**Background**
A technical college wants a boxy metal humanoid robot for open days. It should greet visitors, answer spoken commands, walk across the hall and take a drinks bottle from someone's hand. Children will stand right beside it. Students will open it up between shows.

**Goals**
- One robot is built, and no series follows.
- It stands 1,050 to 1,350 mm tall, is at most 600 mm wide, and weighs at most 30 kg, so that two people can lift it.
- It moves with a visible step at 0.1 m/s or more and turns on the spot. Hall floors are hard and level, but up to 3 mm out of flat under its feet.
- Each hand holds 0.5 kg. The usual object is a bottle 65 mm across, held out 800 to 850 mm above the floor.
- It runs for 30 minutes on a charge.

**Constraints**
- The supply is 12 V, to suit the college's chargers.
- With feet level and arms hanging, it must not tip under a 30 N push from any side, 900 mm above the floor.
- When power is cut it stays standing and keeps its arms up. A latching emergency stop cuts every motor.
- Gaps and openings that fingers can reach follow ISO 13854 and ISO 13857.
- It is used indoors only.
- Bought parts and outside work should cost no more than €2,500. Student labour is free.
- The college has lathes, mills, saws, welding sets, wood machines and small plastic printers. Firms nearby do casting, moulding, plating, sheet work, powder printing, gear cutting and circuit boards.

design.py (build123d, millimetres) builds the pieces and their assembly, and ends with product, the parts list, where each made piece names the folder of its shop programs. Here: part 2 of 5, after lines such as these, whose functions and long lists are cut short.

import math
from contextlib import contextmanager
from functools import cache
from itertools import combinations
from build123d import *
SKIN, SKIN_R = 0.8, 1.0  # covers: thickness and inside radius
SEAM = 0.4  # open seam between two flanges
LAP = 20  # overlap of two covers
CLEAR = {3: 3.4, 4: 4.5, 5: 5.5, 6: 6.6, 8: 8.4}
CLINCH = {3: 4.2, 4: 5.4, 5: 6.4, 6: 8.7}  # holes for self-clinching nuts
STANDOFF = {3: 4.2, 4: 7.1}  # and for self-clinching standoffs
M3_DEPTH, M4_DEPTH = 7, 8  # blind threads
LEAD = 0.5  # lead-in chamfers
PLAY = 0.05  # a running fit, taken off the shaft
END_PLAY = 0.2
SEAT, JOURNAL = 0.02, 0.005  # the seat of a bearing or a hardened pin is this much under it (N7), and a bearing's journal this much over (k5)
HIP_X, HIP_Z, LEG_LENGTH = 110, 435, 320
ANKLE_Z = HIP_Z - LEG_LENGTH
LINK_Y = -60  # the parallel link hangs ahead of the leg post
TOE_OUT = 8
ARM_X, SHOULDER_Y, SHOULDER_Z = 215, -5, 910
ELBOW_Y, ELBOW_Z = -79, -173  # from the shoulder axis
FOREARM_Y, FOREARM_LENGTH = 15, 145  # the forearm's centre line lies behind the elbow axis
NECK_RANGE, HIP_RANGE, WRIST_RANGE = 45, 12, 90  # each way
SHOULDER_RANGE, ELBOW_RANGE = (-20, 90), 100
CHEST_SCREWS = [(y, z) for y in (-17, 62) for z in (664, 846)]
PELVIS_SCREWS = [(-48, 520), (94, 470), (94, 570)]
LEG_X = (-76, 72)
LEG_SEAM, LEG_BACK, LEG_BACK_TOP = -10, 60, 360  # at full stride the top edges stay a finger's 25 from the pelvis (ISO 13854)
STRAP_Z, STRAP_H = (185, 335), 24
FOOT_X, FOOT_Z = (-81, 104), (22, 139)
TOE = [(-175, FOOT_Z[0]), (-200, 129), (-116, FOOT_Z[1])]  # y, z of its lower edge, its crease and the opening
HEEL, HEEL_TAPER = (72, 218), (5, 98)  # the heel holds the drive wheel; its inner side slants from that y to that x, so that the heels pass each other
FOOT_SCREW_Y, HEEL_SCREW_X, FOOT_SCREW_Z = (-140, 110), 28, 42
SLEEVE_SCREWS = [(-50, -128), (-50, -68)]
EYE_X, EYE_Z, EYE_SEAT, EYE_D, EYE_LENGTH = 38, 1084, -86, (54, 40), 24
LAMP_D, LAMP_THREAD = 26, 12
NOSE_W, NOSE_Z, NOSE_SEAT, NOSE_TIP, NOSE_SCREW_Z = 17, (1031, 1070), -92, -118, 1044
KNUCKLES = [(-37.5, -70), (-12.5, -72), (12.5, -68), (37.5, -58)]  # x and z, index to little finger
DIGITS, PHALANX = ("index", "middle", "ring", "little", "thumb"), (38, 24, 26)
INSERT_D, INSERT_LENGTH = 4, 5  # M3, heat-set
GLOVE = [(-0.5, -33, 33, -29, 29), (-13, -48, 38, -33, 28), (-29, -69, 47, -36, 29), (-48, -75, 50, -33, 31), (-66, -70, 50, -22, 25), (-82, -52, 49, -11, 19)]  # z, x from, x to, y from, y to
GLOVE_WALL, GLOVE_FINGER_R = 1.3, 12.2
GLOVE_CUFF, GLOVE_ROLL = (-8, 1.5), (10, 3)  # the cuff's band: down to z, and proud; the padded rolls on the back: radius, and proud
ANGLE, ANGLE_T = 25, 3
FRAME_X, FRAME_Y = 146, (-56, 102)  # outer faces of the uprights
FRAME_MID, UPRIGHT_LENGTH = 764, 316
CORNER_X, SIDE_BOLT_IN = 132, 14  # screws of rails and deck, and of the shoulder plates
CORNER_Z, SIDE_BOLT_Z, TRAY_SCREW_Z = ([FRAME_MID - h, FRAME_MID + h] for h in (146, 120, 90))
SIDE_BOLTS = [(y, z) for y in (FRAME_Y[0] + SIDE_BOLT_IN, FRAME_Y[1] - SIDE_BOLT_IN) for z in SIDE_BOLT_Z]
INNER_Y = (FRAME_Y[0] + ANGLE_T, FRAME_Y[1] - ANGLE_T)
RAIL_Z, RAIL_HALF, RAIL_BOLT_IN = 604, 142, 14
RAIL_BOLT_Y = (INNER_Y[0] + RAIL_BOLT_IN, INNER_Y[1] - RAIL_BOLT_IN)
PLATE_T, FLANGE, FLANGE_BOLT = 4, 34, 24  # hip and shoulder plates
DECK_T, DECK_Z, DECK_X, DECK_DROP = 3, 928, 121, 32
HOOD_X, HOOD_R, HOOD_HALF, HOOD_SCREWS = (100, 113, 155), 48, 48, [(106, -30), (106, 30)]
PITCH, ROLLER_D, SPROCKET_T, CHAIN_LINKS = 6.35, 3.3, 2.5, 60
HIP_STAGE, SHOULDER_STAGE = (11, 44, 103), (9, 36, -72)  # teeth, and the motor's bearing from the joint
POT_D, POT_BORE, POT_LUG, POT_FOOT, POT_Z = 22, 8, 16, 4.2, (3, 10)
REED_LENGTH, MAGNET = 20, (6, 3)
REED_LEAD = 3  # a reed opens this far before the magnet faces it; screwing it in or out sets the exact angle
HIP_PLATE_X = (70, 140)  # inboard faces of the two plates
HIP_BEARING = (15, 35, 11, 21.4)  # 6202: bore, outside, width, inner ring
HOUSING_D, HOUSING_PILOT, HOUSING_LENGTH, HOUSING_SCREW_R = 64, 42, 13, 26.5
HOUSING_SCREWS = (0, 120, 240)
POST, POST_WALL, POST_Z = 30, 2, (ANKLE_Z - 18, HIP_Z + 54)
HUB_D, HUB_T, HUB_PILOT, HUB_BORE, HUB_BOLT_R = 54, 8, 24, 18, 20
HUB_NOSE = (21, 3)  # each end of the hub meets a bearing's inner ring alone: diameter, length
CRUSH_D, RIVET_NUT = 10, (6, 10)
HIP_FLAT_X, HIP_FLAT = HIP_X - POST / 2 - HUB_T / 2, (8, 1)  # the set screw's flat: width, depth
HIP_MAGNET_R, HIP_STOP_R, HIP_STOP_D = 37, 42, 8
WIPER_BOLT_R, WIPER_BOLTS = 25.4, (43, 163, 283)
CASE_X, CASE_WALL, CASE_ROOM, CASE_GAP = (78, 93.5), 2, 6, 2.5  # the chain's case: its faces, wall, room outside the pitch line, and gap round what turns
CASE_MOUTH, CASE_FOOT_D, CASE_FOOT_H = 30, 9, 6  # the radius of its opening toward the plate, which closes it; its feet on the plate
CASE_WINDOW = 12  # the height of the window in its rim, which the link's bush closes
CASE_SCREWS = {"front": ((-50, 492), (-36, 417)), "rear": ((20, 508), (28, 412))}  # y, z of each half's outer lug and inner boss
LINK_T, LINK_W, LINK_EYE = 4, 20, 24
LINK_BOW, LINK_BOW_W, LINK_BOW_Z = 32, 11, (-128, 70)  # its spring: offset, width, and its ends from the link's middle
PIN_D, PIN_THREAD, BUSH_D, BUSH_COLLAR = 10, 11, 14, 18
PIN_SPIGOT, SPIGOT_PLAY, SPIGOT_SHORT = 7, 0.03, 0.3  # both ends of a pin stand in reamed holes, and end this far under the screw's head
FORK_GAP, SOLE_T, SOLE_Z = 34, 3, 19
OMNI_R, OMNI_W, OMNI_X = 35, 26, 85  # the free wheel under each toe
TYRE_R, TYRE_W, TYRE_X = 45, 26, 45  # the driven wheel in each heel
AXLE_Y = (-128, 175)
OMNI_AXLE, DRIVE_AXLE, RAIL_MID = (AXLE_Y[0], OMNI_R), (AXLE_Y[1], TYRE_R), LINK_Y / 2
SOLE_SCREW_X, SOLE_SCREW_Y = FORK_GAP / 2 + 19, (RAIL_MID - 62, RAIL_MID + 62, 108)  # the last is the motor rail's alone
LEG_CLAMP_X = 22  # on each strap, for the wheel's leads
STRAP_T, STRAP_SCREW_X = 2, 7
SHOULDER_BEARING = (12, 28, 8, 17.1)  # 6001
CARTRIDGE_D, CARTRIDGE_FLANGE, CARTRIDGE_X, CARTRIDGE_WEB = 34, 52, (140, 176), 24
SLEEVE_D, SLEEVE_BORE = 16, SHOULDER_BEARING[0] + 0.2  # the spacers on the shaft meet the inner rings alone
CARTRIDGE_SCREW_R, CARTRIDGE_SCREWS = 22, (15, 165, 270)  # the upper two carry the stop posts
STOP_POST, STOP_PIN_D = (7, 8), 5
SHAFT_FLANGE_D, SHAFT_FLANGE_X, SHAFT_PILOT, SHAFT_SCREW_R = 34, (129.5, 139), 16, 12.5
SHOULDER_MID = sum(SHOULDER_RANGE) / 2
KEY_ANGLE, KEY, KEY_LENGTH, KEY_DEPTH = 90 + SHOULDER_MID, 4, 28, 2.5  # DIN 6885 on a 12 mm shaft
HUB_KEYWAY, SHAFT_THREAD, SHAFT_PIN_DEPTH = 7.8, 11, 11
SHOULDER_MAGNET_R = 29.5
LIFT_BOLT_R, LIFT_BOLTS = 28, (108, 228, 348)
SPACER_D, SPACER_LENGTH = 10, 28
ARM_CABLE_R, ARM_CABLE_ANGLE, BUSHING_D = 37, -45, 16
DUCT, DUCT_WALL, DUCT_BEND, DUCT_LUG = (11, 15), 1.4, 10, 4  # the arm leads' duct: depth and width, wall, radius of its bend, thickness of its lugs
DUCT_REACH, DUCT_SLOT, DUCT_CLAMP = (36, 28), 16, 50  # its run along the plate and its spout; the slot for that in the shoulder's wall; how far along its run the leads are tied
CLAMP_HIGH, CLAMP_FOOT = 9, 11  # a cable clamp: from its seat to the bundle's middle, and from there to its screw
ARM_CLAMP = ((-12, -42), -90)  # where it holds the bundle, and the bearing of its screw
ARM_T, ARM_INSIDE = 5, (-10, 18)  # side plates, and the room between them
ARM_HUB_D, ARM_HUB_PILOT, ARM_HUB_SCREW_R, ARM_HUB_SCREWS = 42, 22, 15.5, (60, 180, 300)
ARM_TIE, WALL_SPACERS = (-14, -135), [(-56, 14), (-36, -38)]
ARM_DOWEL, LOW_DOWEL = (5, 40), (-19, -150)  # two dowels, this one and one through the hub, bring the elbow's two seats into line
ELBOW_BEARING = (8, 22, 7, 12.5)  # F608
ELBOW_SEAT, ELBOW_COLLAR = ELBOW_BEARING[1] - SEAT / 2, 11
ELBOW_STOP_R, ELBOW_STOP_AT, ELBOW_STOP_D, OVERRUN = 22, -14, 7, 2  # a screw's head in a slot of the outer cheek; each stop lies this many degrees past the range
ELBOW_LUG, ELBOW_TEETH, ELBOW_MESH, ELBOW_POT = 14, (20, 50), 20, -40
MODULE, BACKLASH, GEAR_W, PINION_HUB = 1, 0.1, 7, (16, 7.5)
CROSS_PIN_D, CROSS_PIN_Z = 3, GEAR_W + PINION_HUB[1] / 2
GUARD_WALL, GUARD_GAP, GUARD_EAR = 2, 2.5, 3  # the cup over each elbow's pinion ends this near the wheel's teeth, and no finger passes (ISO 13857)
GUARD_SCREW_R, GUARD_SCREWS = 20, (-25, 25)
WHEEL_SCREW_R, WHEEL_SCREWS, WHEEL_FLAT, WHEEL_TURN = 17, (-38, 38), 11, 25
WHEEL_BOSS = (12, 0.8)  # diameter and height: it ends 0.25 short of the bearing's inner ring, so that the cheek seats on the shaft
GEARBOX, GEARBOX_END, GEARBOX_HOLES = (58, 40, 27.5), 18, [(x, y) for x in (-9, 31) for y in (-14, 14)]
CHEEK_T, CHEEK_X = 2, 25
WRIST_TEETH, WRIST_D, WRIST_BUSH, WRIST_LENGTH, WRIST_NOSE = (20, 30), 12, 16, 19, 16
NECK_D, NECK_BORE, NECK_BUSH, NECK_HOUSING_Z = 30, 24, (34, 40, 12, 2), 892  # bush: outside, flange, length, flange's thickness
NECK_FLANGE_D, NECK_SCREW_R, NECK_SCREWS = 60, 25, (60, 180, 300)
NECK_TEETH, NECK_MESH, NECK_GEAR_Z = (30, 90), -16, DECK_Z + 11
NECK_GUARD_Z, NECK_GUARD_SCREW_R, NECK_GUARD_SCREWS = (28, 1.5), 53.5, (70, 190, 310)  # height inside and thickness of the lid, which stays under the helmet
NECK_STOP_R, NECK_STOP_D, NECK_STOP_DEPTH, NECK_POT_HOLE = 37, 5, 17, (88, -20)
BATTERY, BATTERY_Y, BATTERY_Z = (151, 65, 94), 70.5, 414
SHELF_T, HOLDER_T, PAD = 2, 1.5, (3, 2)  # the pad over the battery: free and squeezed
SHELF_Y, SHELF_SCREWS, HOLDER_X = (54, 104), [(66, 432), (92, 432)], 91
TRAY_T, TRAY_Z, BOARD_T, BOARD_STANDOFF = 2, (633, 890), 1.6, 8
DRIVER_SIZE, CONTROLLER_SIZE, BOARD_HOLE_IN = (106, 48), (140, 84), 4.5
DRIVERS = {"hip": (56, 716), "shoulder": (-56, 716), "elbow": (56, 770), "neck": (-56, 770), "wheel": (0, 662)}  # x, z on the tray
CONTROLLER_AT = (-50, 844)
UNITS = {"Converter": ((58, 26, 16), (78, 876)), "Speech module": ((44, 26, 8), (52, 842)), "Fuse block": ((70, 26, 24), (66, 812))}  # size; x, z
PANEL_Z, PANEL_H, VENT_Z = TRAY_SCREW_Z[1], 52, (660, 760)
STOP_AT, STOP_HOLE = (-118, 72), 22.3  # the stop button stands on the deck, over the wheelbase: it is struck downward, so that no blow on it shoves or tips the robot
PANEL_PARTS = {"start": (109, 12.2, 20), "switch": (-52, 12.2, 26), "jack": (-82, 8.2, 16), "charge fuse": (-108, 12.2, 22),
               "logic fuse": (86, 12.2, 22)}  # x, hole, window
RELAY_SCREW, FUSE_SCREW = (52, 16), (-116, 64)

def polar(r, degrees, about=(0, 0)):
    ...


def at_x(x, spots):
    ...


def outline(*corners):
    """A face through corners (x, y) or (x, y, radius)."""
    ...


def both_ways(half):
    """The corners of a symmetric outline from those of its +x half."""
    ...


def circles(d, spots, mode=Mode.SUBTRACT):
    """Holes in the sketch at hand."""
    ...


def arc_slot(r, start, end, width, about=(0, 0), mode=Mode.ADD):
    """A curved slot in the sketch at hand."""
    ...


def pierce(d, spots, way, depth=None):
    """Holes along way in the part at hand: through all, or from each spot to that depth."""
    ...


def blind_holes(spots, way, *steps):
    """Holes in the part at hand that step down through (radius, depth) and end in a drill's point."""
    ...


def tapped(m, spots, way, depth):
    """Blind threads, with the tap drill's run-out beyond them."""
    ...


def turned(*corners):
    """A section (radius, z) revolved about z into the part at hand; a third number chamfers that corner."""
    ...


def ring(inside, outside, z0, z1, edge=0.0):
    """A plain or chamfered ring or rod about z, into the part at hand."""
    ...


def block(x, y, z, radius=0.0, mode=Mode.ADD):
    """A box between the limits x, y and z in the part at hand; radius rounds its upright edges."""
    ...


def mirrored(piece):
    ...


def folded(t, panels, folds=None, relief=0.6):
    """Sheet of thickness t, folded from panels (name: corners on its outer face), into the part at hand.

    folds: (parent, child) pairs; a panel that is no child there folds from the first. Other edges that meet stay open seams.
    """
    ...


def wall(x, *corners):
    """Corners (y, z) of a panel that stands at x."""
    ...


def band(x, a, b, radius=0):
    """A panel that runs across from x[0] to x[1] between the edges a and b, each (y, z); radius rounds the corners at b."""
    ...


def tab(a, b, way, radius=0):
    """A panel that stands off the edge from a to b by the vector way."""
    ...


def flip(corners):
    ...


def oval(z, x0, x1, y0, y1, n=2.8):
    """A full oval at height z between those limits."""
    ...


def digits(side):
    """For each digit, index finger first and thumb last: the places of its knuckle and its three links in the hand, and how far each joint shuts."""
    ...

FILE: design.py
@cache
def make_nose():
    with BuildPart() as nose:
        with BuildSketch(Plane.YZ):
            add(outline((NOSE_SEAT, NOSE_Z[0]), (NOSE_TIP, NOSE_Z[0], 4), (NOSE_TIP + 9, NOSE_Z[1], 3), (NOSE_SEAT, NOSE_Z[1])))
        extrude(amount=NOSE_W / 2, both=True)
        fillet([e for e in nose.edges() if abs(e.center().X) > NOSE_W / 2 - 0.1 and e.center().Y < NOSE_SEAT - 1], 2.5)
        pierce(2.3, [(0, NOSE_SEAT, NOSE_SCREW_Z)], (0, -1, 0), 12)
    return nose.part


@cache
def make_eye_ring():
    with BuildPart() as eye:
        turned((LAMP_THREAD / 2 + 0.2, 0), (EYE_D[0] / 2, 0, LEAD), (EYE_D[0] / 2, 6), (EYE_D[1] / 2, EYE_LENGTH), (LAMP_D / 2 + 0.2, EYE_LENGTH, 1),
               (LAMP_D / 2 + 0.2, EYE_LENGTH - 10), (LAMP_THREAD / 2 + 0.2, EYE_LENGTH - 10))
    return eye.part


@cache
def make_glove():
    def finger(places, root, radius):
        spine = [(places[0] * Pos(Z=root)).position, *(p.position for p in places[1:]), (places[-1] * Pos(Z=2.5 - PHALANX[-1])).position]
        path = Wire.make_polygon(spine, close=False)
        tube = Solid.sweep(Face(Wire.make_circle(radius, Plane(spine[0], z_dir=spine[1] - spine[0]))), path.fillet_2d(40, path.vertices()[1:-1]))
        return tube.fuse(Solid.make_sphere(radius, Plane(spine[-1], z_dir=spine[-1] - spine[-2]), 0, 90))

    def form(inset):
        rows = [(z, x0 + inset, x1 - inset, y0 + inset, y1 - inset) for z, x0, x1, y0, y1 in GLOVE]
        rows[-1] = (rows[-1][0] + inset, *rows[-1][1:])
        return Solid.make_loft([oval(*row) for row in rows])

    def roll(x):
        """A padded roll, from under the strap to a finger's root."""
        radius, proud = GLOVE_ROLL
        spine = [Vector(x, (y0 + y1) / 2 - (y1 - y0) / 2 * (1 - abs((2 * x - x0 - x1) / (x1 - x0)) ** 2.8) ** (1 / 2.8) + radius - proud, z) for z, x0, x1, y0, y1 in GLOVE[3:]]
        path = Edge.make_three_point_arc(*spine)
        tube = Solid.sweep(Face(Wire.make_circle(radius, Plane(path @ 0, z_dir=path % 0))), Wire([path]))
        return tube.fuse(*[Solid.make_sphere(radius, Plane(path @ k, z_dir=(path % k) * (2 * k - 1)), 0, 90) for k in (0, 1)])

    fingers = [(places, 5 if name == "thumb" else 16) for name, (places, _) in zip(DIGITS, digits("left"))]  # and how far each begins behind its knuckle
    with BuildPart() as glove:
        add(form(0))
        (top, *wrist), (low, proud) = GLOVE[0], GLOVE_CUFF
        add(Solid.make_loft([oval(z, *(v + math.copysign(more, v) for v in wrist)) for z, more in ((top, proud), (low, 3 * proud))]))
        for x, _ in KNUCKLES:
            add(roll(x))
        with BuildSketch(Plane.XZ.offset(20)):  # the wrist strap
            with Locations((0, -22)):
                RectangleRounded(56, 26, 6)
        extrude(amount=17.5)
        for places, root in fingers:
            add(finger(places, root, GLOVE_FINGER_R))
        add(form(GLOVE_WALL), mode=Mode.SUBTRACT)
        for places, root in fingers:
            add(finger(places, root, GLOVE_FINGER_R - GLOVE_WALL), mode=Mode.SUBTRACT)
    return glove.part


# ================================================================ teeth
def pitch_radius(teeth):
    return PITCH / 2 / math.sin(math.pi / teeth)


def centre_distance(stage):
    """At which the chain's links just go round both sprockets."""
    small, large, _ = stage
    centres = 100
    for _ in range(30):
        lean = math.asin((pitch_radius(large) - pitch_radius(small)) / centres)
        centres = PITCH * (CHAIN_LINKS - (large + small) / 2 - (large - small) * lean / math.pi) / 2 / math.cos(lean)
    return centres


def motor_spot(stage, about=(0, 0)):
    return polar(centre_distance(stage), stage[2], about)


def sprocket_face(teeth, first_gap):
    r, seat = pitch_radius(teeth), ROLLER_D / 2 + 0.1
    flank = math.radians(28)
    gap = outline((r - seat / math.sin(flank), 0, seat), *[(r + 3, s * (3 + seat / math.sin(flank)) * math.tan(flank)) for s in (-1, 1)])
    gap = gap.intersect(outline((0, 0), *[polar(r + 6, s * 175 / teeth) for s in (-1, 1)])).faces()[0]
    return Face(Wire.make_circle(r + 1.5)).cut(*[Rot(Z=first_gap + k * 360 / teeth) * gap for k in range(teeth)]).faces()[0]


def gear_face(teeth):
    """Involute teeth of 20 degrees, one of them on +x."""
    r, angle = MODULE * teeth / 2, math.radians(20)
    base, root, tip = r * math.cos(angle), r - 1.25 * MODULE, r + MODULE

    def half(radius):
        a = math.acos(min(base / radius, 1))
        return math.degrees((math.pi * MODULE / 2 - BACKLASH) / 2 / r + math.tan(angle) - angle - math.tan(a) + a)

    foot, edges = max(base, root), []
    for k in range(teeth):
        at = k * 360 / teeth
        rise, fall = ([polar(q, at + s * half(q)) for q in (foot, (foot + tip) / 2, tip)] for s in (-1, 1))
        low = [polar(root, at - half(root)), polar(root, at + half(root)), polar(root, at + 360 / teeth - half(root))]
        edges += [Edge.make_three_point_arc(*rise), Edge.make_line(rise[2], fall[2]), Edge.make_three_point_arc(*fall[::-1]), Edge.make_line(*low[1:])]
        if foot > root:
            edges += [Edge.make_line(low[0], rise[0]), Edge.make_line(fall[0], low[1])]
    return Face(Wire(edges))


def cut_teeth(teeth, z0, z1):
    """Cuts the gaps into the blank at hand."""
    rim = Face(Wire.make_circle(MODULE * (teeth / 2 + 3)), [gear_face(teeth).outer_wire()])
    extrude(Pos(Z=z0) * rim, z1 - z0, dir=(0, 0, 1), mode=Mode.SUBTRACT)


def tip_radius(teeth):
    return MODULE * (teeth / 2 + 1)


def gear_distance(teeth):
    return MODULE * sum(teeth) / 2


HIP_MOTOR = motor_spot(HIP_STAGE, (0, HIP_Z))
SHOULDER_AXIS = (SHOULDER_Y, SHOULDER_Z)
SHOULDER_MOTOR = motor_spot(SHOULDER_STAGE, SHOULDER_AXIS)
ELBOW_AXIS = (ELBOW_Y, ELBOW_Z)
ELBOW_MOTOR = polar(gear_distance(ELBOW_TEETH), ELBOW_MESH, ELBOW_AXIS)
ELBOW_MOTOR_SCREWS = [(ELBOW_MOTOR[0] + y, ELBOW_MOTOR[1] + x) for x, y in GEARBOX_HOLES]
NECK_MOTOR = polar(gear_distance(NECK_TEETH), NECK_MESH)
NECK_MOTOR_SCREWS = [(NECK_MOTOR[0] + y, NECK_MOTOR[1] + x) for x, y in GEARBOX_HOLES]
NECK_GUARD_SPOTS = [polar(NECK_GUARD_SCREW_R, a) for a in NECK_GUARD_SCREWS]
WRIST_MOTOR = (-gear_distance(WRIST_TEETH), FOREARM_Y)


# ================================================================ frame
def angle_face():
    return outline((0, 0), (ANGLE, 0), (ANGLE, ANGLE_T), (ANGLE_T, ANGLE_T), (ANGLE_T, ANGLE), (0, ANGLE))


@cache
def make_upright():
    """The leg along x lies across the body, the leg along y at its side."""
    with BuildPart() as upright:
        extrude(angle_face(), UPRIGHT_LENGTH / 2, both=True)
        pierce(CLEAR[5], [(FRAME_X - CORNER_X, 0, z - FRAME_MID) for z in CORNER_Z], (0, 1, 0))
        pierce(CLINCH[4], [(FRAME_X - CORNER_X, 0, z - FRAME_MID) for z in TRAY_SCREW_Z], (0, 1, 0))
        pierce(CLINCH[5], [(0, SIDE_BOLT_IN, z - FRAME_MID) for z in SIDE_BOLT_Z], (1, 0, 0))
    return upright.part


HIP_FLANGE_X = [x + PLATE_T - FLANGE_BOLT for x in HIP_PLATE_X]


@cache
def make_rail():
    with BuildPart() as rail:
        extrude(Plane.YZ * angle_face(), RAIL_HALF, both=True)
        pierce(CLINCH[5], [(s * CORNER_X, 0, CORNER_Z[0] - RAIL_Z) for s in (1, -1)], (0, 1, 0))
        pierce(CLEAR[6], [(s * x, RAIL_BOLT_IN, 0) for x in HIP_FLANGE_X for s in (1, -1)], (0, 0, 1))
    return rail.part


def reed_spots(r, start, end, about):
    """For a magnet that travels from the angle start to end."""
    lead = math.copysign(math.degrees(REED_LEAD / r), end - start)
    return [polar(r, start - lead, about), polar(r, end + lead, about)]


SHOULDER_REEDS = reed_spots(SHOULDER_MAGNET_R, *(SHOULDER_MID - 90 - a for a in SHOULDER_RANGE), SHOULDER_AXIS)


@cache
def make_deck():
    (front, rear), z, low = INNER_Y, DECK_Z, DECK_Z - DECK_DROP
    notch, ear = SHOULDER_Y + HOOD_HALF + 2, DECK_Z - 9
    side = tab((DECK_X, SHOULDER_Y - 36, z), (DECK_X, SHOULDER_Y + 36, z), (0, 0, -48), 5)
    with BuildPart() as deck:
        folded(DECK_T, {
            "top": [(x, y, z, *r) for x, y, *r in both_ways([(DECK_X, front), (DECK_X, notch, 3), (RAIL_HALF, notch, 3), (RAIL_HALF, rear)])],
            "front": [(x, front, h, *r) for x, h, *r in both_ways([(DECK_X, z), (DECK_X, ear), (RAIL_HALF, ear, 3), (RAIL_HALF, low, 3)])],
            "rear": band((-RAIL_HALF, RAIL_HALF), (rear, z), (rear, low), 3), "left": side, "right": flip(side),
        })
        with BuildSketch(Plane.YZ):  # the shoulder shafts' ends enter from below
            with Locations((SHOULDER_Y, SHOULDER_Z - 20)):
                SlotCenterToCenter(40, POT_BORE + 3, rotation=90)
            circles(3, [polar(POT_LUG, 0, SHOULDER_AXIS)], Mode.ADD)
            circles(6, SHOULDER_REEDS, Mode.ADD)
        extrude(amount=FRAME_X, both=True, mode=Mode.SUBTRACT)
        pierce(CLINCH[5], [(s * CORNER_X, 0, CORNER_Z[1]) for s in (1, -1)], (0, 1, 0))
        with BuildSketch(Plane.XY.offset(z)):
            Circle(NECK_BUSH[1] / 2)
            circles(CLEAR[4], [polar(NECK_SCREW_R, a) for a in NECK_SCREWS] + NECK_MOTOR_SCREWS, Mode.ADD)
            circles(12, [NECK_MOTOR], Mode.ADD)
            circles(BUSHING_D, [NECK_POT_HOLE], Mode.ADD)
            circles(STOP_HOLE, [STOP_AT], Mode.ADD)
            circles(3, [polar(POT_LUG, 90, NECK_MOTOR), *NECK_GUARD_SPOTS, *[(s * x, SHOULDER_Y + y) for x, y in HOOD_SCREWS for s in (1, -1)]], Mode.ADD)
            arc_slot(NECK_STOP_R, 179 - NECK_RANGE, 181 + NECK_RANGE, NECK_STOP_D + 1)
        extrude(amount=-DECK_T, mode=Mode.SUBTRACT)
    return deck.part


def board_holes(size, at=(0, 0)):
    return [(at[0] + a * (size[0] / 2 - BOARD_HOLE_IN), at[1] + b * (size[1] / 2 - BOARD_HOLE_IN)) for a in (1, -1) for b in (1, -1)]


def unit_holes(size, at=(0, 0)):
    return [(at[0] + a * (size[0] / 2 + 4), at[1]) for a in (1, -1)]


BOARD_POSTS = [p for at in DRIVERS.values() for p in board_holes(DRIVER_SIZE, at)] + board_holes(CONTROLLER_SIZE, CONTROLLER_AT)


@cache
def make_board_tray():
    """Its x and y are the body's x and z."""
    with BuildPart() as tray:
        with BuildSketch():
            with Locations((0, sum(TRAY_Z) / 2)):
                RectangleRounded(2 * RAIL_HALF - 2, TRAY_Z[1] - TRAY_Z[0], 4)
            circles(CLEAR[4], [(s * CORNER_X, z) for s in (1, -1) for z in TRAY_SCREW_Z])
            circles(STANDOFF[3], BOARD_POSTS)
            circles(CLINCH[3], [p for size, at in UNITS.values() for p in unit_holes(size, at)])
            for (length, width), spots in ((DRIVER_SIZE, DRIVERS.values()), (CONTROLLER_SIZE, [CONTROLLER_AT])):  # air behind the boards
                with Locations(*spots):
                    RectangleRounded(length - 24, width - 16, 10, mode=Mode.SUBTRACT)
        extrude(amount=TRAY_T)
    return tray.part


@cache
def make_switch_panel():
    with BuildPart() as panel:
        with BuildSketch():
            RectangleRounded(2 * RAIL_HALF - 2, PANEL_H, 4)
            circles(CLEAR[4], [(s * CORNER_X, 0) for s in (1, -1)])
            for x, d, _ in PANEL_PARTS.values():
                circles(d, [(x, 0)])
            circles(CLINCH[4], [RELAY_SCREW])
        extrude(amount=TRAY_T)
    return panel.part


@cache
def make_battery_shelf():
    x, (front, rear), z = HIP_PLATE_X[1], SHELF_Y, BATTERY_Z - SHELF_T
    end = tab((x, front, z), (x, rear, z), (0, 0, 32), 4)
    with BuildPart() as shelf:
        folded(SHELF_T, {"shelf": band((-x, x), (front, z), (rear, z)), "left": end, "right": flip(end),
                         **{y: band((14 - x, x - 14), (y, z), (y, z - 10), 2) for y in SHELF_Y}})
        pierce(CLINCH[4], [(0, *p) for p in SHELF_SCREWS], (1, 0, 0))
        pierce(CLEAR[4], [(s * HOLDER_X, BATTERY_Y, 0) for s in (1, -1)], (0, 0, 1))
        pierce(CLINCH[3], [FUSE_SCREW], (0, 0, 1))
    return shelf.part


@cache
def make_battery_holder():
    """Its origin is on the shelf, and it runs along the middle of the battery's lid, between the terminals. Its hook stops the battery at the back, as the hip plates do in front."""
    x, high, t = BATTERY[0] / 2 + 1 + HOLDER_T, BATTERY[2] + PAD[1] + HOLDER_T, HOLDER_T
    rear = BATTERY[1] / 2 + 0.5 + t
    top = [(a, b, high, *r) for a, b, *r in both_ways([(x, -11), (x, 11), (15, 11, 3), (15, rear)])]
    leg = tab((x, -11, high), (x, 11, high), (0, 0, t - high))
    foot = tab((x, -11, t), (x, 11, t), (HOLDER_X + 9 - x, 0, 0), 4)
    with BuildPart() as holder:
        folded(t, {"top": top, "hook": band((-15, 15), (rear, high), (rear, high - 18), 4), "left": leg, "right": flip(leg), "left foot": foot, "right foot": flip(foot)},
               [("left", "left foot"), ("right", "right foot")])
        pierce(CLINCH[4], [(s * HOLDER_X, 0, 0) for s in (1, -1)], (0, 0, 1))
    return holder.part


# ================================================================ hip, leg and foot
HIP_REEDS = reed_spots(HIP_MAGNET_R, 90 - HIP_RANGE, 90 + HIP_RANGE, (0, HIP_Z))
HOUSING_SPOTS = [polar(HOUSING_SCREW_R, 90 + a, (0, HIP_Z)) for a in HOUSING_SCREWS]
WIPER_SPOTS = [polar(WIPER_BOLT_R, a, HIP_MOTOR) for a in WIPER_BOLTS]


def hip_plate(x, rear):
    """A plate at x with its flange, its bearing housing's holes and the link's pin, into the part at hand."""
    outer, (front, back) = x + PLATE_T, FRAME_Y
    corners = [(front, RAIL_Z), (LINK_Y - 12, 540, 30), (LINK_Y - 12, HIP_Z - 12, 10), (-30, HIP_Z - 31, 20), *rear, (back + 2, RAIL_Z)]
    folded(PLATE_T, {"plate": wall(outer, *corners), "flange": tab((outer, front, RAIL_Z), (outer, back + 2, RAIL_Z), (-FLANGE, 0, 0), 5)})
    pierce(CLINCH[6], [(outer - FLANGE_BOLT, y, 0) for y in RAIL_BOLT_Y], (0, 0, 1))
    pierce(HOUSING_PILOT + 0.2, [(0, 0, HIP_Z)], (1, 0, 0))
    pierce(CLEAR[5], [(0, *p) for p in HOUSING_SPOTS], (1, 0, 0))
    pierce(PIN_SPIGOT, [(0, LINK_Y, HIP_Z)], (1, 0, 0))


@cache
def make_inner_hip_plate_left():
    notch_y, notch_z = BATTERY_Y - BATTERY[1] / 2 - 1, BATTERY_Z + BATTERY[2] + 20
    with BuildPart() as plate:
        hip_plate(HIP_PLATE_X[0], [(notch_y, HIP_Z - 31, 10), (notch_y, notch_z, 10), (FRAME_Y[1] + 2, notch_z, 8)])
        with BuildSketch(Plane.YZ):
            with Locations(*WIPER_SPOTS):  # slots, to tension the chain
                SlotCenterToCenter(3, CLEAR[6], rotation=HIP_STAGE[2])
            circles(26, [HIP_MOTOR], Mode.ADD)
            circles(6, HIP_REEDS, Mode.ADD)
            for lug, boss in CASE_SCREWS.values():
                circles(3, [lug], Mode.ADD)
                circles(CLEAR[3], [boss], Mode.ADD)
        extrude(amount=FRAME_X, mode=Mode.SUBTRACT)
    return plate.part


@cache
def make_outer_hip_plate_left():
    with BuildPart() as plate:
        hip_plate(HIP_PLATE_X[1], [(FRAME_Y[1] + 2, HIP_Z - 31, 8)])
        with BuildSketch(Plane.YZ):
            arc_slot(HIP_STOP_R, 89 - HIP_RANGE, 91 + HIP_RANGE, HIP_STOP_D + 1, (0, HIP_Z))
            with Locations((20, 538)):
                RectangleRounded(108, 76, 14)
            circles(10, [WIPER_SPOTS[1]], Mode.ADD)  # the key reaches the motor's other two screws through the window
            circles(STANDOFF[4], PELVIS_SCREWS, Mode.ADD)
            circles(CLEAR[4], SHELF_SCREWS, Mode.ADD)
        extrude(amount=FRAME_X, mode=Mode.SUBTRACT)
    return plate.part


@cache
def make_inner_hip_plate_right():
    return mirrored(make_inner_hip_plate_left())


@cache
def make_outer_hip_plate_right():
    return mirrored(make_outer_hip_plate_left())


@cache
def make_hip_housing():
    """z = 0 lies on the plate, and the pilot passes through it."""
    _, outside, width, inner = HIP_BEARING
    seat, end = width - PLATE_T, HOUSING_LENGTH
    with BuildPart() as housing:
        turned(((outside - SEAT) / 2, -PLATE_T, LEAD), (HOUSING_PILOT / 2, -PLATE_T, LEAD), (HOUSING_PILOT / 2, 0), (HOUSING_D / 2, 0, LEAD), (HOUSING_D / 2, end, 1),
               (inner / 2 + 1, end, LEAD), (inner / 2 + 1, seat), ((outside - SEAT) / 2, seat))
        pierce(5, [polar(HOUSING_SCREW_R, a) for a in HOUSING_SCREWS], (0, 0, 1))
        pierce(3, [(POT_LUG, 0, end)], (0, 0, -1), end - seat)
    return housing.part


@cache
def make_hip_shaft():
    """z is the distance from the body's middle."""
    bore, width = HIP_BEARING[0] + JOURNAL, HIP_BEARING[2]
    first, last = HIP_PLATE_X[0] + PLATE_T, HIP_PLATE_X[1]
    stub, r = HIP_PLATE_X[0] - HOUSING_LENGTH - POT_Z[1] - 1, (HUB_BORE - 0.03) / 2
    with BuildPart() as shaft:
        turned((0, stub), (POT_BORE / 2, stub, LEAD), (POT_BORE / 2, first - width), (bore / 2, first - width, LEAD), (bore / 2, first), (r, first, 0.3),
               (r, last, 0.3), (bore / 2, last), (bore / 2, last + width, LEAD), (0, last + width))
        block((-10, 10), (HUB_BORE / 2 - HIP_FLAT[1], 10), (HIP_FLAT_X - HIP_FLAT[0] / 2, HIP_FLAT_X + HIP_FLAT[0] / 2), mode=Mode.SUBTRACT)
    return shaft.part


@cache
def make_hip_hub():
    """z = 0 lies on the post. It fills the room between the two bearings, which so keep leg and sprocket in line with the chain."""
    r, nose, step, post_x = (HUB_PILOT - PLAY) / 2, HUB_NOSE[0] / 2, HUB_NOSE[1], HIP_X - POST / 2
    first, last = HIP_PLATE_X[0] + PLATE_T + END_PLAY / 2 - post_x, HIP_PLATE_X[1] - END_PLAY / 2 - post_x
    with BuildPart() as hub:
        turned((HUB_BORE / 2, first, 0.3), (nose, first), (nose, first + step), (r, first + step, LEAD), (r, -HUB_T), (HUB_D / 2, -HUB_T, LEAD), (HUB_D / 2, 0, LEAD), (r, 0),
               (r, last - step, LEAD), (nose, last - step), (nose, last), (HUB_BORE / 2, last, 0.3))
        pierce(CLEAR[6], [(s * HUB_BOLT_R, 0) for s in (1, -1)], (0, 0, 1))
        pierce(5, [(0, 0, -HUB_T / 2)], (0, 1, 0), HUB_D)
    return hub.part


@cache
def make_hip_sprocket():
    with BuildPart() as wheel:
        with BuildSketch():
            add(sprocket_face(HIP_STAGE[1], HIP_STAGE[2] + 180))
            Circle(HUB_PILOT / 2 + 0.1, mode=Mode.SUBTRACT)
            circles(CLEAR[6], [(0, s * HUB_BOLT_R) for s in (1, -1)])
            circles(MAGNET[0] + 0.2, [(0, HIP_MAGNET_R)])
        extrude(amount=SPROCKET_T / 2, both=True)
    return wheel.part


def round_both_sprockets(large, small):
    """An outline in y and z, with these radii about the hip and about its motor."""
    lean = math.degrees(math.acos((large - small) / centre_distance(HIP_STAGE)))
    big, little = ([polar(r, HIP_STAGE[2] + a, about) for a in (lean, middle, -lean)] for r, about, middle in ((large, (0, HIP_Z), 180), (small, HIP_MOTOR, 0)))
    return Face(Wire([Edge.make_three_point_arc(*big), Edge.make_line(big[2], little[2]), Edge.make_three_point_arc(*little[::-1]), Edge.make_line(little[0], big[0])]))


CASE_WAYS = {half: Vector(0, *polar(1, HIP_STAGE[2] + turn)) for half, turn in zip(CASE_SCREWS, (90, -90))}


def chain_case(half):
    """One half of the case that shuts in a hip's chain and both its nips; it parts along the line through the two shafts."""
    (near, far), plate, (lug, boss), t = CASE_X, HIP_PLATE_X[0] + PLATE_T, CASE_SCREWS[half], CASE_WALL
    small, large = (pitch_radius(teeth) + CASE_ROOM for teeth in HIP_STAGE[:2])
    with BuildPart() as case:
        extrude(Plane.YZ.offset(near) * round_both_sprockets(large + t, small + t), far - near, dir=(1, 0, 0))
        with BuildSketch(Plane.YZ.offset(plate)):
            with Locations(Vector(lug) - Vector(CASE_WAYS[half].Y, CASE_WAYS[half].Z) * CASE_FOOT_D / 2):
                SlotCenterToCenter(CASE_FOOT_D, CASE_FOOT_D, rotation=HIP_STAGE[2] + 90)
            circles(CASE_FOOT_D, [boss], Mode.ADD)
        extrude(amount=CASE_FOOT_H)
        extrude(Plane.YZ.offset(near + t) * round_both_sprockets(large, small), far - near - 2 * t, dir=(1, 0, 0), mode=Mode.SUBTRACT)
        extrude(Plane.YZ.offset(plate) * round_both_sprockets(CASE_MOUTH, small - t), far - plate - t, dir=(1, 0, 0), mode=Mode.SUBTRACT)
        pierce(HUB_D + 2 * CASE_GAP, [(0, 0, HIP_Z)], (1, 0, 0))
        pierce(WIPER_SHAFT[0] + 5 + 2 * CASE_GAP, [(0, *HIP_MOTOR)], (1, 0, 0))
        pierce(BUSH_COLLAR + 2, [(0, LINK_Y, HIP_Z)], (1, 0, 0))
        block((near + t, far - t), (LINK_Y, t - large), (HIP_Z - CASE_WINDOW / 2, HIP_Z + CASE_WINDOW / 2), mode=Mode.SUBTRACT)
        pierce(CLEAR[3], [(0, *lug)], (1, 0, 0))
        pierce(INSERT_D, [(plate, *boss)], (1, 0, 0), CASE_FOOT_H)
        split(bisect_by=Plane((0, 0, HIP_Z), z_dir=CASE_WAYS[half]).offset(SEAM / 2))
    return case.part


@cache
def make_front_chain_case_left():
    return chain_case("front")


@cache
def make_rear_chain_case_left():
    return chain_case("rear")


@cache
def make_front_chain_case_right():
    return mirrored(make_front_chain_case_left())


@cache
def make_rear_chain_case_right():
    return mirrored(make_rear_chain_case_left())


HUB_BOLT_Z = [HIP_Z + s * HUB_BOLT_R for s in (1, -1)]


@cache
def make_leg_post():
    with BuildPart() as post:
        with BuildSketch(Plane.XY.offset(POST_Z[0])):
            RectangleRounded(POST, POST, POST_WALL + 1)
            RectangleRounded(POST - 2 * POST_WALL, POST - 2 * POST_WALL, 1, mode=Mode.SUBTRACT)
        extrude(amount=POST_Z[1] - POST_Z[0])
        for d, heights in ((BUSH_D, [ANKLE_Z]), (HUB_PILOT, [HIP_Z]), (CLEAR[6], HUB_BOLT_Z), (HIP_STOP_D - SEAT, [HIP_Z + HIP_STOP_R])):
            pierce(d, [(0, 0, z) for z in heights], (1, 0, 0))
        pierce(CRUSH_D, [(0, 0, z) for z in HUB_BOLT_Z], (-1, 0, 0), POST)
        pierce(RIVET_NUT[0], [(s * STRAP_SCREW_X, 0, z) for s in (1, -1) for z in STRAP_Z], (0, 1, 0))  # through both walls: the right post is the left one turned about
    return post.part


@cache
def make_crush_tube():
    """It reaches from the hub to the post's far wall, so that the bolt clamps solid."""
    return spacer(CLEAR[6], CRUSH_D - PLAY, POST - POST_WALL)


@cache
def make_leg_link():
    """Its bow is a spring of 570 N/mm, slack while the robot stands level. It lets the foot pitch a little, so that both heels bear on a floor 4 out of plane."""
    (low, high), end, half = LINK_BOW_Z, LEG_LENGTH / 2, LINK_BOW_W / 2
    edges = []
    for s in (1, -1):
        shank, bow, slant = s * LINK_W / 2, LINK_BOW + s * half, s * half * math.sqrt(2)
        edges += [(shank, end), (shank, high + slant - shank, 12), (bow, high + slant - bow, 16 + s * half), (bow, low - slant + bow, 16 + s * half),
                  (shank, low - slant + shank, 12), (shank, -end)][::s]
    with BuildPart() as link:
        with BuildSketch():
            add(outline(*edges))
            circles(LINK_EYE, [(0, s * LEG_LENGTH / 2) for s in (1, -1)], Mode.ADD)
            circles(BUSH_D, [(0, s * LEG_LENGTH / 2) for s in (1, -1)])
        extrude(amount=LINK_T / 2, both=True)
    return link.part


HIP_GAP = HIP_PLATE_X[1] - HIP_PLATE_X[0] - PLATE_T

def pivot_bush(gap, collar):
    """It fills gap, and is pressed into its link as far as z = 0."""
    r, end = BUSH_D / 2 + 0.015, gap - END_PLAY - collar
    with BuildPart() as bush:
        turned((PIN_D / 2, END_PLAY - collar, 0.3), (BUSH_COLLAR / 2, END_PLAY - collar, 0.3), (BUSH_COLLAR / 2, 0), (r, 0), (r, end, LEAD), (PIN_D / 2, end, 0.3))
    return bush.part


def pivot_pin(gap, cheek):
    """Its spigots place it in two cheeks of that thickness, and a screw in each end clamps it between them."""
    r, spigot, reach = (PIN_D - PLAY) / 2, (PIN_SPIGOT - SPIGOT_PLAY) / 2, cheek - SPIGOT_SHORT
    with BuildPart() as pin:
        turned((0, -reach), (spigot, -reach, 0.3), (spigot, 0), (r, 0, 0.3), (r, gap, 0.3), (spigot, gap), (spigot, gap + reach, 0.3), (0, gap + reach))
        tapped(5, [(0, 0, -reach)], (0, 0, 1), PIN_THREAD)
        tapped(5, [(0, 0, gap + reach)], (0, 0, -1), PIN_THREAD)
    return pin.part


@cache
def make_ankle_bush():
    return pivot_bush(FORK_GAP, (FORK_GAP - POST) / 2)


@cache
def make_link_bush():
    return pivot_bush(HIP_GAP, HIP_X - POST / 2 - HIP_PLATE_X[0] - PLATE_T)


@cache
def make_ankle_pin():
    return pivot_pin(FORK_GAP, SOLE_T)


@cache
def make_link_pin():
    return pivot_pin(HIP_GAP, PLATE_T)


def turned_out(x, y):
    """A point of the turned-out covers, seen from the leg post."""
    return polar(math.hypot(x, y), math.degrees(math.atan2(y, x)) + TOE_OUT)


STRAP_X = (LEG_X[0] + 2 * SKIN, LEG_X[1] - 2 * SKIN)


@cache
def make_leg_strap():
    """It lies on the post's back, and its ends follow the cover's sides."""
    y, h, turn = POST / 2 + STRAP_T, STRAP_H / 2, math.radians(TOE_OUT)
    roots = [turned_out(x, (y - x * math.sin(turn)) / math.cos(turn)) for x in STRAP_X]
    tips = [turned_out(x, LEG_SEAM - LAP) for x in STRAP_X]
    inner, outer = (tab((*a, -h), (*a, h), Vector(b) - Vector(a), 4) for a, b in zip(roots, tips))
    with BuildPart() as strap:
        folded(STRAP_T, {"web": tab((*roots[0], -h), (*roots[1], -h), (0, 0, STRAP_H)), "inner": inner, "outer": outer})
        pierce(CLEAR[4], [(s * STRAP_SCREW_X, 0, 0) for s in (1, -1)], (0, 1, 0))
        pierce(3, [(LEG_CLAMP_X + CLAMP_FOOT, 0, 0)], (0, 1, 0))
        pierce(CLINCH[4], [turned_out(0, LEG_SEAM - LAP / 2)], polar(1, TOE_OUT))
    return strap.part


RAIL_EDGE, RAIL_FOOT = SOLE_Z + SOLE_T, 16  # the cheek's lower edge, which stands on the sole, and how far the foot runs on past its screws
RAIL_FRONT = [(LINK_Y - 14, ANKLE_Z + 14, 13), (LINK_Y - 20, 66, 16), (AXLE_Y[0] - 14, OMNI_R + 13, 12), (AXLE_Y[0] - 14, RAIL_EDGE, 3)]
DRIVE_MOTOR_SCREWS = [(AXLE_Y[1] - x, TYRE_R + y) for x, y in GEARBOX_HOLES]


def ankle_rail(rear, screws, origin=0):
    """A cheek that stands on x = 0 to its thickness, with its foot for the sole, into the part at hand. rear: its outline behind the ankle, from below."""
    cheek = wall(0, *[(y - origin, *rest) for y, *rest in (*RAIL_FRONT, *rear)])
    foot = tab(*[(0, y - origin, RAIL_EDGE) for y in (screws[0] - RAIL_FOOT, screws[-1] + RAIL_FOOT)], (28, 0, 0), 4)
    folded(SOLE_T, {"cheek": cheek, "foot": foot})
    pierce(PIN_SPIGOT, [(0, y - origin, ANKLE_Z) for y in (0, LINK_Y)], (1, 0, 0))
    pierce(CLEAR[8], [(0, AXLE_Y[0] - origin, OMNI_R)], (1, 0, 0))
    pierce(48, [(0, RAIL_MID - origin, 72)], (1, 0, 0))
    pierce(CLINCH[5], [(SOLE_SCREW_X - FORK_GAP / 2, y - origin) for y in screws], (0, 0, 1))


@cache
def make_ankle_rail():
    """The inner rail, about its middle. It is turned about for the other foot, so it has the axle's hole at both ends."""
    with BuildPart() as rail:
        ankle_rail([(LINK_Y - y, *rest) for y, *rest in RAIL_FRONT[::-1]], SOLE_SCREW_Y[:2], RAIL_MID)
        pierce(CLEAR[8], [(0, RAIL_MID - AXLE_Y[0], OMNI_R)], (1, 0, 0))
    return rail.part


@cache
def make_motor_rail_left():
    """The outer rail, which carries the wheel's motor."""
    end, top = AXLE_Y[1] + GEARBOX_END, TYRE_R + GEARBOX[1] / 2 + 3
    with BuildPart() as rail:
        ankle_rail([(end, RAIL_EDGE, 3), (end, top, 8), (22, top + 8, 16), (14, ANKLE_Z + 14, 13)], SOLE_SCREW_Y)
        pierce(12, [(0, *DRIVE_AXLE)], (1, 0, 0))
        pierce(CLEAR[4], at_x(0, DRIVE_MOTOR_SCREWS), (1, 0, 0))
    return rail.part


@cache
def make_motor_rail_right():
    return mirrored(make_motor_rail_left())


SOLE_X = (FOOT_X[0] + SKIN, FOOT_X[1] - SKIN)
FOOT_SCREWS = [((SOLE_X[0], FOOT_SCREW_Y[0]), (-1, 0), 1), ((SOLE_X[1], FOOT_SCREW_Y[0]), (1, 0), 1), ((SOLE_X[1], FOOT_SCREW_Y[1]), (1, 0), 2),
               ((HEEL_SCREW_X, HEEL[1] - SKIN), (0, 1), 1)]  # spot on the sole's tab, way out, sheets under the head
SOLE_SCREWS = [(SOLE_SCREW_X, y) for y in SOLE_SCREW_Y] + [(-SOLE_SCREW_X, y) for y in SOLE_SCREW_Y[:2]]


@cache
def make_sole_left():
    def spot(x, y):
        return (*turned_out(x, y), SOLE_Z)

    front, rear = TOE[0][0] + 3, HEEL[1] - SKIN
    tabs = {k: tab(spot(x - 12 * b, y - 12 * a), spot(x + 12 * b, y + 12 * a), (0, 0, FOOT_SCREW_Z + 10 - SOLE_Z), 4) for k, ((x, y), (a, b), _) in enumerate(FOOT_SCREWS)}
    plan = [(SOLE_X[0], front), (SOLE_X[1], front), (SOLE_X[1], rear), (HEEL_TAPER[0] + 1, rear), (SOLE_X[0], HEEL_TAPER[1] - 2)]
    with BuildPart() as sole:
        folded(SOLE_T, {"sole": [(*spot(x, y), 5) for x, y in plan], **tabs})
        with BuildSketch():
            with Locations((TYRE_X, AXLE_Y[1])):
                RectangleRounded(TYRE_W + 4, 2 * TYRE_R - 8, 2)
            with Locations((OMNI_X, AXLE_Y[0] - 5)):  # open to the toe
                RectangleRounded(OMNI_W + 4, 2 * OMNI_R + 12, 2)
            with Locations((0, RAIL_MID + 30)):
                RectangleRounded(FORK_GAP - 4, 220, 10)
            circles(CLEAR[5], SOLE_SCREWS, Mode.ADD)
        extrude(amount=SOLE_Z + SOLE_T, mode=Mode.SUBTRACT)
        for at, way, _ in FOOT_SCREWS:
            pierce(CLINCH[4], [(*turned_out(*at), FOOT_SCREW_Z)], -Vector(turned_out(*way)), SOLE_T)
    return sole.part


@cache
def make_sole_right():
    return mirrored(make_sole_left())


def spacer(bore, outside, length):
    with BuildPart() as tube:
        ring(bore, outside, 0, length, 0.3)
    return tube.part


@cache
def make_axle_spacer():
    return spacer(CLEAR[8], 14, FORK_GAP)


OMNI_SEAT = (OMNI_X - OMNI_W / 2 - 1, OMNI_X + OMNI_W / 2 + 1)


@cache
def make_wheel_spacer():
    """The axle's bolt clamps it between the motor rail and the omni wheel's sleeve."""
    return spacer(CLEAR[8], 14, OMNI_SEAT[0] - FORK_GAP / 2 - SOLE_T)


# ================================================================ shoulder
CARTRIDGE_SPOTS = [polar(CARTRIDGE_SCREW_R, a, SHOULDER_AXIS) for a in CARTRIDGE_SCREWS]
LIFT_SPOTS = [polar(LIFT_BOLT_R, a, SHOULDER_MOTOR) for a in LIFT_BOLTS]
ARM_CABLE_HOLE = polar(ARM_CABLE_R, ARM_CABLE_ANGLE, SHOULDER_AXIS)
SHAFT_SCREWS = (45, 135, 225, 315)
SHAFT_END = ARM_X + ARM_INSIDE[1]
KEY_X = SHAFT_END - 3 - KEY_LENGTH / 2
DUCT_LUGS = [(DUCT_REACH[0] - 12, s * (DUCT[1] / 2 + 4.5)) for s in (1, -1)]
BODY_CLAMP = (polar(DUCT_CLAMP, ARM_CABLE_ANGLE, ARM_CABLE_HOLE), ARM_CABLE_ANGLE + 90)


def by_duct(along, aside=0):
    """y and z of a spot that lies so far along the duct from its spout, and so far beside it."""
    return polar(aside, ARM_CABLE_ANGLE + 90, polar(along, ARM_CABLE_ANGLE, ARM_CABLE_HOLE))


def clamp_screw(clamp):
    spot, bearing = clamp
    return polar(CLAMP_FOOT, bearing, spot)


@cache
def make_shoulder_plate():
    """Its x and y are the body's y and z."""
    (front, rear), low, high = FRAME_Y, SIDE_BOLT_Z[0] - 14, DECK_Z - 1
    with BuildPart() as plate:
        with BuildSketch():
            add(outline((front + 2, low, 8), (rear - 2, low, 8), (rear - 2, high - 12, 8), (SHOULDER_Y + 30, high - 12, 4), (SHOULDER_Y + 20, high + 9, 16),
                        (SHOULDER_Y - 20, high + 9, 16), (SHOULDER_Y - 30, high - 12, 4), (front + 2, high - 12, 8)))
            circles(CARTRIDGE_D + 0.2, [SHOULDER_AXIS])
            circles(CLEAR[4], CARTRIDGE_SPOTS)
            circles(CLEAR[5], SIDE_BOLTS)
            circles(STANDOFF[4], CHEST_SCREWS)
            with Locations(by_duct((DUCT_BEND - DUCT[0] / 2) / 2)):
                RectangleRounded(DUCT_BEND + DUCT[0] / 2 + 0.8, DUCT[1] + 0.8, 2, rotation=ARM_CABLE_ANGLE, mode=Mode.SUBTRACT)
            circles(3, [clamp_screw(BODY_CLAMP), *(by_duct(*lug) for lug in DUCT_LUGS)])
            circles(24, [SHOULDER_MOTOR])
            with Locations(*LIFT_SPOTS):  # slots, to tension the chain
                SlotCenterToCenter(3, CLEAR[5], rotation=SHOULDER_STAGE[2], mode=Mode.SUBTRACT)
            with Locations((sum(FRAME_Y) / 2, 718)):
                RectangleRounded(104, 80, 16, mode=Mode.SUBTRACT)
        extrude(amount=PLATE_T / 2, both=True)
    return plate.part


@cache
def make_cartridge():
    """z is the distance from the body's middle."""
    _, outside, width, _ = SHOULDER_BEARING
    (first, last), r, web = CARTRIDGE_X, (outside - SEAT) / 2, CARTRIDGE_WEB / 2
    with BuildPart() as cartridge:
        turned((r, first, LEAD), (CARTRIDGE_FLANGE / 2, first, LEAD), (CARTRIDGE_FLANGE / 2, FRAME_X, LEAD), (CARTRIDGE_D / 2, FRAME_X), (CARTRIDGE_D / 2, last, LEAD),
               (r, last, LEAD), (r, last - width), (web, last - width), (web, first + width), (r, first + width))
        pierce(4, [polar(CARTRIDGE_SCREW_R, a - 90) for a in CARTRIDGE_SCREWS], (0, 0, 1))
    return cartridge.part


@cache
def make_shoulder_shaft():
    """z is the distance from the body's middle; the key and the stop pin point along x."""
    r, (first, last), stub = (SHOULDER_BEARING[0] + JOURNAL) / 2, SHAFT_FLANGE_X, DECK_X - DECK_T - POT_Z[1] - 1
    pilot, slim = (SHAFT_PILOT - PLAY) / 2, (SHOULDER_BEARING[0] - 0.03) / 2
    with BuildPart() as shaft:
        turned((0, stub), (POT_BORE / 2, stub, LEAD), (POT_BORE / 2, first - SPROCKET_T), (pilot, first - SPROCKET_T, LEAD), (pilot, first), (SHAFT_FLANGE_D / 2, first, LEAD),
               (SHAFT_FLANGE_D / 2, last, LEAD), (pilot, last), (pilot, CARTRIDGE_X[0]), (r, CARTRIDGE_X[0]), (r, CARTRIDGE_X[1]), (slim, CARTRIDGE_X[1] + 1),
               (slim, SHAFT_END, LEAD), (0, SHAFT_END))
        pierce(4, [polar(SHAFT_SCREW_R, a) for a in SHAFT_SCREWS], (0, 0, 1))
        blind_holes([(SHAFT_FLANGE_D / 2, 0, (first + last) / 2)], (-1, 0, 0), ((STOP_PIN_D - SEAT) / 2, SHAFT_PIN_DEPTH))
        tapped(5, [(0, 0, SHAFT_END)], (0, 0, -1), SHAFT_THREAD)
        with BuildSketch(Plane.YZ.offset(SHOULDER_BEARING[0] / 2 - KEY_DEPTH)):
            with Locations((0, KEY_X)):
                SlotOverall(KEY_LENGTH, KEY, rotation=90)
        extrude(amount=KEY, mode=Mode.SUBTRACT)
    return shaft.part


@cache
def make_shoulder_sprocket():
    with BuildPart() as wheel:
        with BuildSketch():
            add(sprocket_face(SHOULDER_STAGE[1], SHOULDER_STAGE[2] + 180))
            Circle(SHAFT_PILOT / 2 + 0.1, mode=Mode.SUBTRACT)
            circles(CLEAR[4], [polar(SHAFT_SCREW_R, KEY_ANGLE + a) for a in SHAFT_SCREWS])
            circles(MAGNET[0] + 0.2, [polar(SHOULDER_MAGNET_R, SHOULDER_MID - 90)])
        extrude(amount=SPROCKET_T / 2, both=True)
    return wheel.part


@cache
def make_spacer():
    return spacer(CLEAR[5], SPACER_D, SPACER_LENGTH)


ARM_HUB_X = ARM_X + ARM_INSIDE[0] - ARM_T


@cache
def make_shaft_sleeve():
    return spacer(SLEEVE_BORE, SLEEVE_D, ARM_HUB_X - CARTRIDGE_X[1] - END_PLAY / 2)


@cache
def make_bearing_spacer():
    """It carries the force of pressing the shaft in from one inner ring to the other, which is backed, so that none crosses the balls. Its collar keeps it in line till then."""
    length, r, collar = CARTRIDGE_X[1] - CARTRIDGE_X[0] - 2 * SHOULDER_BEARING[2], SLEEVE_D / 2, CARTRIDGE_WEB / 2 - 0.3
    with BuildPart() as tube:
        turned((SLEEVE_BORE / 2, 0, LEAD), (r, 0), (r, 4), (collar, 4, LEAD), (collar, length - 4, LEAD), (r, length - 4), (r, length), (SLEEVE_BORE / 2, length, LEAD))
    return tube.part


@cache
def make_lead_duct():
    """z = 0 is the shoulder plate's inner face. It carries the arm's leads past the chain, through the plate and through the slot in the shoulder's wall."""
    (deep, wide), (run, spout), lane = DUCT, DUCT_REACH, -DUCT[0] / 2
    with BuildPart() as duct:
        with BuildLine(Plane.XZ) as path:
            FilletPolyline((run, lane), (0, lane), (0, spout), radius=DUCT_BEND)
        with BuildSketch(Plane.YZ.offset(run)) as section:
            with Locations((0, lane)):
                RectangleRounded(wide, deep, 4)
                RectangleRounded(wide - 2 * DUCT_WALL, deep - 2 * DUCT_WALL, 4 - DUCT_WALL, mode=Mode.SUBTRACT)
        sweep(section.sketch, path.line)
        mouths = duct.faces().sort_by(Axis.X)[-1], duct.faces().sort_by(Axis.Z)[-1]
        fillet([edge for mouth in mouths for edge in mouth.inner_wires()[0].edges()], DUCT_WALL - LEAD)
        for x, y in DUCT_LUGS:
            block((x - 4.5, x + 4.5), sorted((math.copysign(wide / 2 - 1, y), y + math.copysign(4.5, y))), (-DUCT_LUG, 0), 1)
        pierce(CLEAR[3], DUCT_LUGS, (0, 0, 1))
    return duct.part


# ================================================================ arm
HUB_SPOTS = [polar(ARM_HUB_SCREW_R, KEY_ANGLE + a) for a in ARM_HUB_SCREWS]
DOWEL_SPOTS = [polar(ARM_HUB_SCREW_R, KEY_ANGLE), LOW_DOWEL]
ELBOW_STOP = polar(ELBOW_STOP_R, ELBOW_STOP_AT, ELBOW_AXIS)
GUARD_SPOTS = [polar(GUARD_SCREW_R, ELBOW_MESH + a, ELBOW_MOTOR) for a in GUARD_SCREWS]


@cache
def make_arm_hub():
    r, length, pilot = SHOULDER_BEARING[0] / 2, ARM_INSIDE[1] - ARM_INSIDE[0], (ARM_HUB_PILOT - PLAY) / 2
    with BuildPart() as hub:
        turned((r, -ARM_T, LEAD), (pilot, -ARM_T, LEAD), (pilot, 0), (ARM_HUB_D / 2, 0, LEAD), (ARM_HUB_D / 2, length, LEAD), (r, length, LEAD))
        pierce(CLEAR[5], [polar(ARM_HUB_SCREW_R, a) for a in (0, *ARM_HUB_SCREWS)], (0, 0, 1))
        block((0, HUB_KEYWAY), (-KEY / 2, KEY / 2), (-ARM_T, length), mode=Mode.SUBTRACT)
    return hub.part


def arm_plate_face():
    """Its x and y are the arm's y and z."""
    nose, low, high = ELBOW_Y - ELBOW_LUG, ELBOW_Z - ELBOW_LUG, ELBOW_Z + ELBOW_LUG
    face = outline((nose, low, ELBOW_LUG), (-34, low, 12), (-7, -145, 12), (-7, -60, 30), (32, 6, 22), (16, 25, 12), (-68, 25, 12), (-68, high, 3), (nose, high, ELBOW_LUG))
    holes = [(ELBOW_SEAT, ELBOW_AXIS), (34, (-38, -97)), (28, (-44, -11)), *[(3, p) for p in SLEEVE_SCREWS]]
    return face.cut(*[Pos(p) * Face(Wire.make_circle(d / 2)) for d, p in holes])


def chamfer_elbow_seat(plate):
    chamfer([e for e in plate.edges().filter_by(GeomType.CIRCLE) if abs(2 * e.radius - ELBOW_SEAT) < 0.001], LEAD)


@cache
def make_inner_arm_plate():
    with BuildPart() as plate:
        with BuildSketch():
            add(arm_plate_face())
            circles(ARM_HUB_PILOT + 0.1, [(0, 0)])
            circles(5, [*HUB_SPOTS, ARM_TIE])
            circles(3, [*WALL_SPACERS, *GUARD_SPOTS, clamp_screw(ARM_CLAMP)])
            circles(2 * tip_radius(ELBOW_TEETH[0]) + 1, [ELBOW_MOTOR])
            circles(CLEAR[4], ELBOW_MOTOR_SCREWS)
            circles(ARM_DOWEL[0] - SEAT, DOWEL_SPOTS)
        extrude(amount=ARM_T / 2, both=True)
        chamfer_elbow_seat(plate)
    return plate.part


@cache
def make_outer_arm_plate():
    with BuildPart() as plate:
        with BuildSketch():
            add(arm_plate_face())
            circles(CLEAR[5], [(0, 0), *HUB_SPOTS, ARM_TIE])
            circles(3, [polar(POT_LUG, ELBOW_POT, ELBOW_AXIS)])
            circles(4, [ELBOW_STOP])
            circles(ARM_DOWEL[0] + SEAT, DOWEL_SPOTS)
        extrude(amount=ARM_T / 2, both=True)
        chamfer_elbow_seat(plate)
    return plate.part


@cache
def make_elbow_shaft():
    """Its collar stops it against the inner bearing."""
    r, near, far = (ELBOW_BEARING[0] + JOURNAL) / 2, ARM_INSIDE[0] + 0.95, ARM_INSIDE[1] - POT_Z[1] - 0.5
    with BuildPart() as shaft:
        turned((0, -CHEEK_X), (r, -CHEEK_X, 0.3), (r, near), (ELBOW_COLLAR / 2, near, 0.3), (ELBOW_COLLAR / 2, far, 0.3), (r, far), (r, CHEEK_X, 0.3), (0, CHEEK_X))
        for s in (1, -1):
            tapped(4, [(0, 0, s * CHEEK_X)], (0, 0, -s), M4_DEPTH)
    return shaft.part


@cache
def make_elbow_wheel():
    """The flat on its -x side clears the forearm's cover."""
    r, tip, boss, end = ELBOW_BEARING[0] / 2 + 0.025, tip_radius(ELBOW_TEETH[1]), WHEEL_BOSS[0] / 2, GEAR_W + WHEEL_BOSS[1]
    with BuildPart() as wheel:
        turned((r, 0, 0.3), (tip, 0), (tip, GEAR_W), (boss, GEAR_W), (boss, end), (r, end, 0.3))
        cut_teeth(ELBOW_TEETH[1], 0, GEAR_W)
        block((-tip - 1, -WHEEL_FLAT), (-tip, tip), (0, GEAR_W), mode=Mode.SUBTRACT)
        pierce(4, [polar(WHEEL_SCREW_R, a) for a in WHEEL_SCREWS], (0, 0, 1))
    return wheel.part


def pinion(teeth):
    """Teeth from z = 0, and the hub above them, which is pinned through the motor's shaft."""
    (hub, length), tip, r = PINION_HUB, tip_radius(teeth), 4
    with BuildPart() as gear:
        turned((r, 0, 0.3), (tip, 0), (tip, GEAR_W), (hub / 2, GEAR_W), (hub / 2, GEAR_W + length, LEAD), (r, GEAR_W + length, 0.3))
        cut_teeth(teeth, 0, GEAR_W)
        pierce(CROSS_PIN_D, [(0, 0, CROSS_PIN_Z)], (1, 0, 0))
    return gear.part


@cache
def make_pinion():
    return pinion(ELBOW_TEETH[0])


@cache
def make_neck_pinion():
    return pinion(NECK_TEETH[0])


@cache
def make_pinion_guard():
    """It stands on the inner arm plate, about the pinion, with the wheel toward -x; its lid reaches over the mesh and the cheek's rim."""
    r, wheel = tip_radius(ELBOW_TEETH[0]) + GUARD_WALL, (-gear_distance(ELBOW_TEETH), 0, 0)
    room, screws = CHEEK_X + CHEEK_T + ARM_INSIDE[0] - ARM_T + 1, [polar(GUARD_SCREW_R, a) for a in GUARD_SCREWS]
    head = Vector(GEARBOX_HOLES[1][::-1]).rotate(Axis.Z, -ELBOW_MESH)
    with BuildPart() as guard:
        ring(0, 2 * (r + GUARD_WALL), 0, room + GUARD_WALL, LEAD)
        block((0, screws[0][0] + 4.5), (screws[0][1] - 4.5, screws[1][1] + 4.5), (0, GUARD_EAR), 4)
        pierce(2 * r, [(0, 0, 0)], (0, 0, 1), room)
        pierce(2 * (tip_radius(ELBOW_TEETH[1]) + GUARD_GAP), [wheel], (0, 0, 1), room)
        pierce(2 * WHEEL_SCREW_R + BUTTON_HEAD[4][0] + 3, [wheel], (0, 0, 1))
        pierce(BUTTON_HEAD[4][0] + 1, [(head.X, s * head.Y, 0) for s in (1, -1)], (0, 0, 1), GUARD_EAR)  # room for a screw of the motor, on either arm
        pierce(CLEAR[3], screws, (0, 0, 1))
    return guard.part


WHEEL_SPOTS = [polar(WHEEL_SCREW_R, WHEEL_TURN + a) for a in WHEEL_SCREWS]
